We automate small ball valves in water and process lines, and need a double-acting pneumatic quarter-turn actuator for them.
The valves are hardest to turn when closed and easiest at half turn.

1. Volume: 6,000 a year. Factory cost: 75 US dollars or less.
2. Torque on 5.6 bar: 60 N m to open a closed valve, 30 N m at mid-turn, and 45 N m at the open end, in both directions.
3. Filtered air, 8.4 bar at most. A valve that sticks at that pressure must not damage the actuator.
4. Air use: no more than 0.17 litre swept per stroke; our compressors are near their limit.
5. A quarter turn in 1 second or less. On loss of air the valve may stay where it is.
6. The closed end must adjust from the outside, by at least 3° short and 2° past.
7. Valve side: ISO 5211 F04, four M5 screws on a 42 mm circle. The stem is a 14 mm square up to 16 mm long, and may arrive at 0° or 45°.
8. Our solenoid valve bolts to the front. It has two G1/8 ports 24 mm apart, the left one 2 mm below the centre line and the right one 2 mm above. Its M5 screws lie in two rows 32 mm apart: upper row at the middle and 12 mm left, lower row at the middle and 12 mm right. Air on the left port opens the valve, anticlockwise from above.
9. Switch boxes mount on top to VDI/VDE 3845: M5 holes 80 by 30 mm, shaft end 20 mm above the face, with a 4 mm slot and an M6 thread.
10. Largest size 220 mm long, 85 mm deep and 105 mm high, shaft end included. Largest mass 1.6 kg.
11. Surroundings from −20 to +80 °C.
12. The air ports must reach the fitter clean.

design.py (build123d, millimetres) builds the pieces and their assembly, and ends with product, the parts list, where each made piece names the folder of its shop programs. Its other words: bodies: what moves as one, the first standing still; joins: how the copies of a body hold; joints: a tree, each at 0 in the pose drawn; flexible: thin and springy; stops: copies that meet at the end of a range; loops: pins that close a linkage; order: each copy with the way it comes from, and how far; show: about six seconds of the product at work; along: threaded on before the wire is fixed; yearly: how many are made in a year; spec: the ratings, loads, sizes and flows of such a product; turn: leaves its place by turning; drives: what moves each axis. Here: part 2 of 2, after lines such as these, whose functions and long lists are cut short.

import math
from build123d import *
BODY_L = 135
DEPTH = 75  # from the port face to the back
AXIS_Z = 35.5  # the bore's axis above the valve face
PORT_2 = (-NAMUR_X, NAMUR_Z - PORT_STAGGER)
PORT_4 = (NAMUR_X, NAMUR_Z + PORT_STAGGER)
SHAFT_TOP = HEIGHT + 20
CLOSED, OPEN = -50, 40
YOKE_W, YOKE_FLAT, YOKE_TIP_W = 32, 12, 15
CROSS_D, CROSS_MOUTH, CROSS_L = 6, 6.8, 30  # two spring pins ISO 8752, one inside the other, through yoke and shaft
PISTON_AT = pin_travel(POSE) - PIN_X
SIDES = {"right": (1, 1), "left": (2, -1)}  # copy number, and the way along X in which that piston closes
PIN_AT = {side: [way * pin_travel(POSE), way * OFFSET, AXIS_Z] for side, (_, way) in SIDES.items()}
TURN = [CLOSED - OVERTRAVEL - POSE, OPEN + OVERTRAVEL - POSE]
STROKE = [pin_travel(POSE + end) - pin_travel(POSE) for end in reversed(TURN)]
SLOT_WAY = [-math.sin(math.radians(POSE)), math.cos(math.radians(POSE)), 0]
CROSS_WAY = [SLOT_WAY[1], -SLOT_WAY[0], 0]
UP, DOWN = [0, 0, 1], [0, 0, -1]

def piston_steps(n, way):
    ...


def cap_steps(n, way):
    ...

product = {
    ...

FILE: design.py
    "joints": [
        {"name": "turn", "type": "hinge", "on": "housing", "moves": "shaft", "at": [0, 0, AXIS_Z], "axis": UP, "range": TURN},
        *[{"name": f"{side} stroke", "type": "slide", "on": "housing", "moves": f"{side} piston", "at": [way * PISTON_AT, 0, AXIS_Z], "axis": [way, 0, 0], "range": STROKE} for side, (_, way) in SIDES.items()],
        *[{"name": f"{side} pin roller", "type": "hinge", "on": f"{side} piston", "moves": f"{side} pin roller", "at": PIN_AT[side], "axis": UP} for side in SIDES],
    ],
    "loops": [{"between": ["shaft", f"{side} pin roller"], "type": "slot", "at": PIN_AT[side], "axis": UP, "along": SLOT_WAY} for side in SIDES],
    # The shaft is stopped through yoke and pistons. The stop screws trim the closed end from 4 degrees short to 3 past; they are drawn locked
    "stops": [
        {"joint": "turn", "at": TURN[0], "between": ["Piston-1", "Stop screw-1"]},
        {"joint": "turn", "at": TURN[1], "between": ["Piston-1", "Piston-2"]},
        *[{"joint": f"{side} stroke", "at": STROKE[1], "between": [f"Piston-{n}", f"Stop screw-{n}"]} for side, (n, _) in SIDES.items()],
        *[{"joint": f"{side} stroke", "at": STROKE[0], "between": [f"Piston-{n}", f"Piston-{3 - n}"]} for side, (n, _) in SIDES.items()],
    ],
    "drives": [{"joint": f"{side} stroke", "by": ["Body-1", f"Piston-{n}"], "rated": 1280, "peak": 1920, "speed": 60, "brake": False} for side, (n, _) in SIDES.items()],
    "order": [
        {"put": ["Body-1"]},
        {"put": ["Upper bush-1"], "from": UP, "travel": 15},
        {"group": "yoke", "steps": [{"put": ["Shaft shoe-1"]}, {"put": ["Yoke-1"], "from": UP, "travel": 10}, {"put": ["Shaft shoe-2"], "from": UP, "travel": 10}]},
        {"put": ["@yoke"], "from": [1, 0, 0], "travel": 95},
        {"group": "shaft", "steps": [{"put": ["Shaft-1"]}, {"put": ["Lower bush-1"], "from": UP, "travel": 90}, {"put": ["Lower O-ring-1"], "from": DOWN, "travel": 10}]},
        {"put": ["@shaft"], "from": DOWN, "travel": 95},
        # With the cross hole turned along the bore, a ram drives the pins in from one end while an anvil backs the yoke from the other
        *[{"put": [name], "path": [[(YOKE_W + CROSS_L + 0.2) / 2 * v for v in CROSS_WAY], [60, 0, 0]]} for name in ("Yoke pin-1", "Inner yoke pin-1")],
        # The upper O-ring slides over the circlip's groove on a fitting sleeve
        *[{"put": [name], "from": UP, "travel": 25} for name in ("Upper O-ring-1", "Thrust washer-1", "Steel washer-1", "Circlip-1")],
        # The shaft is turned 8 degrees past closed, so that the slots' mouths face the rollers; both pistons go in together and turn it back
        *piston_steps(*SIDES["right"]),
        *piston_steps(*SIDES["left"]),
        *cap_steps(*SIDES["right"]),
        *cap_steps(*SIDES["left"]),
        {"put": ["Port sticker-1", "Port sticker-2"], "from": [0, -1, 0], "travel": 10},
    ],
    "show": [
        {"move": {"turn": TURN[0]}, "seconds": 1.5},
        {"move": {"turn": TURN[1]}, "seconds": 1.5},
        {"move": {"turn": TURN[0]}, "seconds": 1.5},
        {"move": {"turn": 0}, "seconds": 1.5},
    ],
    "spec": {
        "grams": 1300,
        "size": [196, DEPTH, SHAFT_TOP],
        "flows": [
            {"of": "air", "bar": 8.4, "in": [PORT_4[0], 2 - DEPTH / 2, PORT_4[1]], "out": [23, 0, AXIS_Z], "bore": 3},
            *[{"of": "air", "bar": 8.4, "in": [PORT_2[0], 2 - DEPTH / 2, PORT_2[1]], "out": [way * (BODY_L / 2 + 3), 0, AXIS_Z + 20], "bore": 1.5} for _, way in SIDES.values()],
        ],
        "work": [{"drive": "right stroke", "by": "fluid", "out": "turn", "travel": OPEN - CLOSED, "newtons": 15000, "rated": 1280}],  # one piston's half of the 30 N m at mid-stroke
        "loads": [{"joint": "turn", "newton_metres": 60}, {"in": "Body-1", "bar": 8.4}, {"in": "End cap-1", "bar": 8.4}],
        "mates": [["Body-1", "G1/8"], ["Body-1", "PCD 42"], ["Body-1", "M5"], ["Shaft-1", "M6"]],
    },
}
